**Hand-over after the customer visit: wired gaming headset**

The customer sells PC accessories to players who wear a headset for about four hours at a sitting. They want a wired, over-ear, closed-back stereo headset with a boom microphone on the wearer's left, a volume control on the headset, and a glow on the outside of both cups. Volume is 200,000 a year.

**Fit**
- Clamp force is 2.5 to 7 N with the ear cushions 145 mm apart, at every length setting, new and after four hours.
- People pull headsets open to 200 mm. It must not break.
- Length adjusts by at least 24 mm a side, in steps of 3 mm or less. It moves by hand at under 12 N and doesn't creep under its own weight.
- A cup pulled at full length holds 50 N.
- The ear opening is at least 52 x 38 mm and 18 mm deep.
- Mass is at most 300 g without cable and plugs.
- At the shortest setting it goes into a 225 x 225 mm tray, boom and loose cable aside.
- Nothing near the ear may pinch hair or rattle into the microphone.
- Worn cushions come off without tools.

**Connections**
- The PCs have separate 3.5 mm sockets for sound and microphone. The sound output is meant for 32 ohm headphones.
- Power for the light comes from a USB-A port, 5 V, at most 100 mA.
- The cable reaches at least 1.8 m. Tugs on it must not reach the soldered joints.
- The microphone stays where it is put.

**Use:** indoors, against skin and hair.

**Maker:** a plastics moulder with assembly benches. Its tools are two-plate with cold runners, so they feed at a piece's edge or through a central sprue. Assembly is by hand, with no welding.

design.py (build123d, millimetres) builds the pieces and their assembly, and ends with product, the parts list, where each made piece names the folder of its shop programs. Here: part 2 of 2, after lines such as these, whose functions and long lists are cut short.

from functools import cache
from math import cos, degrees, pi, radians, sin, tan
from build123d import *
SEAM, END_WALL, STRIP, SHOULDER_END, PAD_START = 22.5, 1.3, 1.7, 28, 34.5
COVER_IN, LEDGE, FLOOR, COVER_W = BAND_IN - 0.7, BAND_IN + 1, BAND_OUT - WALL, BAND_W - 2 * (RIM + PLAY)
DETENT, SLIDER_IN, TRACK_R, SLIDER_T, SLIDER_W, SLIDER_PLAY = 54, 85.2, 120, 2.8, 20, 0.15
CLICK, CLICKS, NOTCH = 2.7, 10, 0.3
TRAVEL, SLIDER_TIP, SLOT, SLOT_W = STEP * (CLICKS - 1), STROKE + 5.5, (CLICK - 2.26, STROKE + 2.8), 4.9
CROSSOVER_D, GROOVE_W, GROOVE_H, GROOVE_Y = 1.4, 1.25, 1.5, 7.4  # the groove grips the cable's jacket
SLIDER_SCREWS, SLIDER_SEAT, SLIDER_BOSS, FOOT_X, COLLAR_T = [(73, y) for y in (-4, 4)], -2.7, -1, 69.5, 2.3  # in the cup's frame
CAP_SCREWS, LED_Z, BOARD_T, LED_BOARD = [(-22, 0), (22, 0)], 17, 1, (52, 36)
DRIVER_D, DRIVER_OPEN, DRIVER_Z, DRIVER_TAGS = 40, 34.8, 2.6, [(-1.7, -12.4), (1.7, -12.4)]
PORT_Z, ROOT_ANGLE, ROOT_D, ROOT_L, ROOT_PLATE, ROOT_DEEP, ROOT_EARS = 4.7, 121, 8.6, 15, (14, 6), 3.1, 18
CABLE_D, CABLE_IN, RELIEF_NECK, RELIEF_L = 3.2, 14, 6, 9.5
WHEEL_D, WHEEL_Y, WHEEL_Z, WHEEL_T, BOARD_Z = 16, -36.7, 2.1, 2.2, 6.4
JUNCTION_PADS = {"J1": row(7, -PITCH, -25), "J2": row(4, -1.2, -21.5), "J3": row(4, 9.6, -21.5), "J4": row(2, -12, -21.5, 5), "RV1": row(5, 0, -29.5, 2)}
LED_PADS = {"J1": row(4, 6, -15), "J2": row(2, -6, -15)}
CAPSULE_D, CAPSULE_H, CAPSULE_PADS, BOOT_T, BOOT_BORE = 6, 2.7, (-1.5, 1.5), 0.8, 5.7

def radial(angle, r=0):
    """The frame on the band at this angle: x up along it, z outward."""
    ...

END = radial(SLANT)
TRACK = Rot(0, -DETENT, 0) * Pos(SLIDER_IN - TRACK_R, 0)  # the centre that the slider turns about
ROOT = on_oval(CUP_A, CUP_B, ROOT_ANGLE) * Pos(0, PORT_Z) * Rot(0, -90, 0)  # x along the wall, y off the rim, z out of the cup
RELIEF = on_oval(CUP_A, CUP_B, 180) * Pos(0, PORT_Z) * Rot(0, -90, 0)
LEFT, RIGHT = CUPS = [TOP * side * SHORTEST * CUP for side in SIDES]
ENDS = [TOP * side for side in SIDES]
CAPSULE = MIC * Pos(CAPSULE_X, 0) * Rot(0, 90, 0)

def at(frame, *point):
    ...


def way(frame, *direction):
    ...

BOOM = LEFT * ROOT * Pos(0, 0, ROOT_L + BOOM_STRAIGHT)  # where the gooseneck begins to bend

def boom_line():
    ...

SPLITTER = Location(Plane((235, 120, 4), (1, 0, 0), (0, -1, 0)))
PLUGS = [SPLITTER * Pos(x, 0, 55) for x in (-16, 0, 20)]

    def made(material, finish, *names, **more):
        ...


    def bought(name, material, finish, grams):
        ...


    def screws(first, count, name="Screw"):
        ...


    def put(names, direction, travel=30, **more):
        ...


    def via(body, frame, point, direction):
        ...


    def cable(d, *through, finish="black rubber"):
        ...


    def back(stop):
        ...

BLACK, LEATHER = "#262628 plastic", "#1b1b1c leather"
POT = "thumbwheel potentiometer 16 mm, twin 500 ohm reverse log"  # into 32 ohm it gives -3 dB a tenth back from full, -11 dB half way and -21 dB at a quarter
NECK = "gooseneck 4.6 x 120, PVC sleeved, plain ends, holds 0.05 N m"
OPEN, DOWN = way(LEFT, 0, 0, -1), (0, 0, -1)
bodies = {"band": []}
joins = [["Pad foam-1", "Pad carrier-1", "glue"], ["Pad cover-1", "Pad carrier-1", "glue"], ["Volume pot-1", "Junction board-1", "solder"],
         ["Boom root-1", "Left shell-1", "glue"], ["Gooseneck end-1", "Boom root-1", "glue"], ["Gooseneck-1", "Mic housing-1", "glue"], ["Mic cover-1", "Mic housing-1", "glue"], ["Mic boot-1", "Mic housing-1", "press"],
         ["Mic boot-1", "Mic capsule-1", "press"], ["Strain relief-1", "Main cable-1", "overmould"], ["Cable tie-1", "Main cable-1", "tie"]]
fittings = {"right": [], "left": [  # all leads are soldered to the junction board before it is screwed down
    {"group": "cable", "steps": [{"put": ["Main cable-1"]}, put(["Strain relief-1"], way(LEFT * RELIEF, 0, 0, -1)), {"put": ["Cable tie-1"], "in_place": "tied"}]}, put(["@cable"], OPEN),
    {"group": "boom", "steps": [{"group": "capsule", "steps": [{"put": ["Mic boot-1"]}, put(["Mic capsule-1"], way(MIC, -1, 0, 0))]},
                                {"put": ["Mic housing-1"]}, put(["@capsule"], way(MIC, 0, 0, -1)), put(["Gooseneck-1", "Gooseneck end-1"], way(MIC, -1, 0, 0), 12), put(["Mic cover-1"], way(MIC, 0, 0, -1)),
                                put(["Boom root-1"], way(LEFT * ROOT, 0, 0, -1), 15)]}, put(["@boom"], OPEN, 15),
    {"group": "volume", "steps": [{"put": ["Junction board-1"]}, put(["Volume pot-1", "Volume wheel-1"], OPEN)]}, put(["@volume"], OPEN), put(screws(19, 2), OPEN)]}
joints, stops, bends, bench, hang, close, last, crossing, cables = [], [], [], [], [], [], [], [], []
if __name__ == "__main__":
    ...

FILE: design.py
    for n, name, cup, end in zip((1, 2), ("left", "right"), CUPS, ENDS):
        body, case, screw = f"{name} cup", f"{name.title()} shell-1", 9 * n - 8
        slider, guide, leaf, cover, arm, diffuser, cap, led, baffle, driver, carrier, skirt, cloth, backing, foam, leather = (f"{piece}-{n}" for piece in (
            "Slider", "Slider guide", "Detent leaf", "End cover", "Arm cover", "Diffuser", "Cap", "LED board", "Baffle", "Driver", "Cushion carrier", "Cushion skirt", "Dust cloth", "Cushion back", "Cushion foam", "Cushion cover"))
        outward, inward, slant = way(cup, 0, 0, 1), way(cup, 0, 0, -1), way(end * END, 0, 0, -1)
        bodies[body] = [slider, case, arm, diffuser, cap, led, baffle, driver, carrier, skirt, cloth, backing, foam, leather, *screws(screw, 9)]
        joins += [[driver, baffle, "glue"], [carrier, baffle, "snap"], [leather, backing, "sew"], [backing, cloth, "sew"], [leather, skirt, "sew"], [cloth, skirt, "sew"]]
        joints.append({"name": f"{name} length", "type": "hinge", "on": "band", "moves": body, "at": (end * TRACK).position, "axis": way(end, 0, 1, 0), "range": [0, TRAVEL], "holds_by": [leaf, slider]})
        stops += [{"joint": f"{name} length", "at": 0, "between": [slider, "Headband-1"]}, {"joint": f"{name} length", "at": TRAVEL, "between": [slider, "Headband-1"]}]
        bends.append([leaf, slider])
        bench.append({"group": body, "steps": [  # each cup is wired, closed and tested lying flat
            {"put": [case]}, put([diffuser], outward), put([cap], outward), put([led], inward), put(screws(screw, 2), inward), *fittings[name],
            put([slider], inward), put(screws(screw + 2, 2), inward), {"put": [arm], "path": [way(cup, -2.5, 0, 0), 20 * inward]}, put(screws(screw + 4, 1), inward),
            {"group": f"{name} baffle", "steps": [{"put": [baffle]}, put([driver], outward)]}, put([f"@{name} baffle"], inward, 15), put(screws(screw + 5, 4), inward, 15)]})
        hang += [put([leaf], slant), put([f"@{body}"], slant, 20), put([guide], slant), put(screws(3 * n - 2, 1, "Band screw"), slant)]
        close += [put([cover], way(end * radial(SEAM + 1), 0, 0, -1)), put(screws(3 * n - 1, 2, "Band screw"), slant)]
        last += [{"group": f"{name} cushion", "steps": [{"put": [leather]}, *[put([piece], outward) for piece in (foam, backing, cloth, carrier, skirt)]]}, put([f"@{name} cushion"], inward, 10)]  # the skirt is sewn on first, and its lip stretched over the carrier
        knot = [via(body, cup, (FOOT_X - 3 + x, y - GROOVE_Y, z), heading) for x, y, z, heading in ((-1, 0, 0.6, (1, 0, 0)), (1.3, -0.8, 2.3, (0, -0.3, 1)), (-0.3, -1.5, 3.8, (-1, 0, 0)), (-1.7, -1.5, 2, (0, 0, -1)), (1, -1.3, 0.1, (1, 0.4, 0)))]  # too thick to pass the slider's foot
        groove = [via(body, end * TRACK * radial(degrees((s - CLICK) / TRACK_R)), (0, -GROOVE_Y, TRACK_R + SLIDER_T - GROOVE_H + CROSSOVER_D / 2), (1, 0, 0)) for s in (-58, -45, -25, -5, 15, SLIDER_TIP)]
        slack = [via("band", end * radial(a), (0, y, LEDGE + 1.5), (1, 0, 0)) for a, y in ((78, -12), (82.5, 12), (87.5, -12))]  # for both sliders' travel
        crossing.append([via(body, cup, (12, -4, 11), (1, 0, 0)), via(body, cup, (46, -GROOVE_Y, 6), (1, 0, -0.2)), *knot, via(body, cup, (FOOT_X + 7.5, -GROOVE_Y, SLIDER_BOSS + CROSSOVER_D / 2), (1, 0, -0.4)), *groove, *slack])
        cables += [cable(0.6, via(body, cup, (*pad, LED_Z - BOARD_T), (0, 0, -1)), via(body, cup, (*tag, DRIVER_Z + 4.2), (0, 0, -1)), finish="copper") for pad, tag in zip(LED_PADS["J2"], DRIVER_TAGS)]

    TOP_SIDE = BOARD_Z + BOARD_T
    jacket, outlet = (via("left cup", LEFT * RELIEF, (0, 0, z), (0, 0, 1)) for z in (-CABLE_IN, RELIEF_L))
    fork, boom = via("band", SPLITTER, (0, 0, 4), (0, 0, 1)), boom_line()
    main = [outlet, ["left cup", (45.6, 5, 1.8), (-0.1, 1, 0)], ["left cup", (47.8, 24, 12), (0.4, 0.7, 0.6)],
            ["band", (104, 72, 39.5), (1, 0.6, 0.5)], ["band", (165, 110, 56), (1, 0.6, 0.03)], ["band", (225, 150, 20), (0.6, 0, -1)], fork]
    tails = [[via("band", SPLITTER, (3 * k - 3, 0, 18), (0, 0, 1)), via("band", plug, (0, 0, 0), (0, 0, 1))] for k, plug in enumerate(PLUGS)]
    crossover = [*crossing[0], *map(back, crossing[1][::-1])]
    poles = [(1, 22), (1, 14), (0, 24), (2, 22), (0, 14), (2, 14), (0, 19)]  # each core's plug (sound, microphone, USB) and how deep in it it ends
    cables += [cable(CABLE_D, *main), *[cable(2.4, fork, *tail) for tail in tails],
               *[cable(0.5, via("left cup", LEFT, (*pad, TOP_SIDE), (0, 0, 1)), jacket, *main, *tails[k], via("band", PLUGS[k], (0, 0, z), (0, 0, 1))) for pad, (k, z) in zip(JUNCTION_PADS["J1"], poles)],
               cable(CROSSOVER_D, *crossover),
               *[cable(0.6, via("left cup", LEFT, (*pad, TOP_SIDE), (0, 0, 1)), via("left cup", LEFT * ROOT, (0, y, -ROOT_DEEP - 4), (0, 0, 1)), via("left cup", BOOM, (0, y, 0), (0, 0, 1)),
                       *[["boom", boom @ (k / 8) + y * Vector(0, 0, 1).cross(boom % (k / 8)).normalized(), boom % (k / 8)] for k in range(1, 9)], via("boom", CAPSULE, (0, tag, -0.2), (0, 0, 1)))
                 for pad, y, tag in zip(JUNCTION_PADS["J4"], (-0.5, 0.5), CAPSULE_PADS)],
               *[cable(0.4, via("left cup", LEFT, (*a, TOP_SIDE), (0, 0, 1)), *crossover, via("right cup", RIGHT, (*b, LED_Z - BOARD_T), (0, 0, 1))) for a, b in zip(JUNCTION_PADS["J3"], LED_PADS["J1"])],
               *[cable(0.5, via("left cup", LEFT, (*a, TOP_SIDE), (0, 0, 1)), via("left cup", LEFT, (*b, LED_Z - BOARD_T), (0, 0, 1)), finish="copper") for a, b in zip(JUNCTION_PADS["J2"], LED_PADS["J1"])]]
    bodies["left cup"] += ["Junction board-1", "Volume pot-1", "Strain relief-1", "Main cable-1", "Cable tie-1", "Boom root-1", "Gooseneck end-1", *screws(19, 2)]
    bodies["boom"] = ["Gooseneck-1", "Mic housing-1", "Mic cover-1", "Mic boot-1", "Mic capsule-1"]
    bodies["wheel"] = ["Volume wheel-1"]

    product = {
        "name": "Wired over-ear headset with boom microphone",
        "yearly": 200000,
        "pieces": {
            **made("PP", BLACK, "Headband", "Cushion carrier"),
            **made("ABS", BLACK, "End cover", "Slider guide", "Pad carrier", "Left shell", "Right shell", "Arm cover", "Cap", "Baffle", "Boom root", "Mic housing", "Mic cover"),
            **made("acetal (POM)", BLACK, "Slider"),
            **made("PC", "clear", "Diffuser"),
            **made("foam", "dark grey foam", "Pad foam", "Cushion foam"),  # the cups don't pivot: soft, slow foam takes up the head's angle
            **made("leather", LEATHER, "Pad cover", "Cushion cover", "Cushion back", "Cushion skirt"),
            **made("fabric", "black fabric", "Dust cloth"),
            **made("stainless spring steel 301", "stainless steel", "Detent leaf", "Spring strip", flexible=True),
            **made("TPE", "black rubber", "Strain relief"),
            **made("silicone", "black rubber", "Mic boot"),
            **made("FR4", "green", "LED board", "Junction board"),
            "Screw": {"bought": "TAPPING 2x6", "finish": "blackened steel"},
            "Band screw": {"bought": "TAPPING 2x7", "finish": "blackened steel"},
            "Driver": bought("headphone loudspeaker 40 x 5.5, 32 ohm, 20 mW", "steel", "zinc steel", 11),
            "Mic capsule": bought("headset microphone, 6 mm electret, -42 dB into 2.2 kilohm", "aluminium", "aluminium", 0.25),
            "Gooseneck end": bought(NECK, "steel", BLACK, 1),
            "Gooseneck": bought(NECK, "steel", BLACK, 7),
            "Volume pot": bought(POT, "steel", "zinc steel", 0.8),
            "Volume wheel": bought(POT, "ABS", BLACK, 0.5),
            "Main cable": bought("headset cable 3.2 mm x 2 m, 7 cores", "PVC", "black rubber", 0.5),
            "Cable tie": bought("miniature nylon tie, 80 N", "PA6", "white plastic", 0.1),
            "Cable splitter": bought("moulded three-way splitter of the headset cable", "PVC", BLACK, 2),
            "Audio plug": bought("3.5 mm three-pole jack plug, moulded on its cable", "brass", BLACK, 4),
            "USB plug": bought("USB plug, USB-A, moulded on its cable, 5 V", "PVC", BLACK, 7)},
        "bodies": bodies,
        "joins": joins,

        "joints": [*joints, {"name": "volume", "type": "hinge", "on": "left cup", "moves": "wheel", "at": at(LEFT, 0, WHEEL_Y, WHEEL_Z), "axis": OPEN, "range": [-135, 135], "holds_by": ["Volume wheel-1", "Volume pot-1"]},
                   {"name": "boom", "type": "ball", "on": "left cup", "moves": "boom", "at": BOOM.position, "axis": (0, 0, 1), "range": {"tilt": [-45, 45], "lean": [-45, 45], "turn": [-10, 90]},
                    "holds_by": ["Gooseneck-1", "Gooseneck end-1"]}],
        "stops": stops,
        "bends": bends,
        "cables": cables,

        "order": [
            *bench, {"group": "pad", "steps": [{"put": ["Pad carrier-1"]}, put(["Pad foam-1"], DOWN, 50), put(["Pad cover-1"], DOWN, 50)]},
            {"put": ["Headband-1"]}, put(["Spring strip-1", "Spring strip-2"], DOWN, 50), *hang, put(["@pad"], DOWN, 50), *close, *last,
            put(["Cable splitter-1", "Audio plug-1", "Audio plug-2", "USB plug-1"], (0, 0, 1))],  # these come moulded on the main cable
        "show": [{"light": True, "seconds": 0.8}, {"move": {"left length": TRAVEL, "right length": TRAVEL}, "seconds": 1.5}, {"move": {"boom.turn": 35}, "seconds": 1.2}, {"move": {"volume": 135}, "seconds": 1.2}, {"move": {"left length": 0, "right length": 0, "boom.turn": 0}, "seconds": 1.5}],
        "stands": False,
        "spec": {"volts": 5, "watts": 0.3, "grams": 272}}
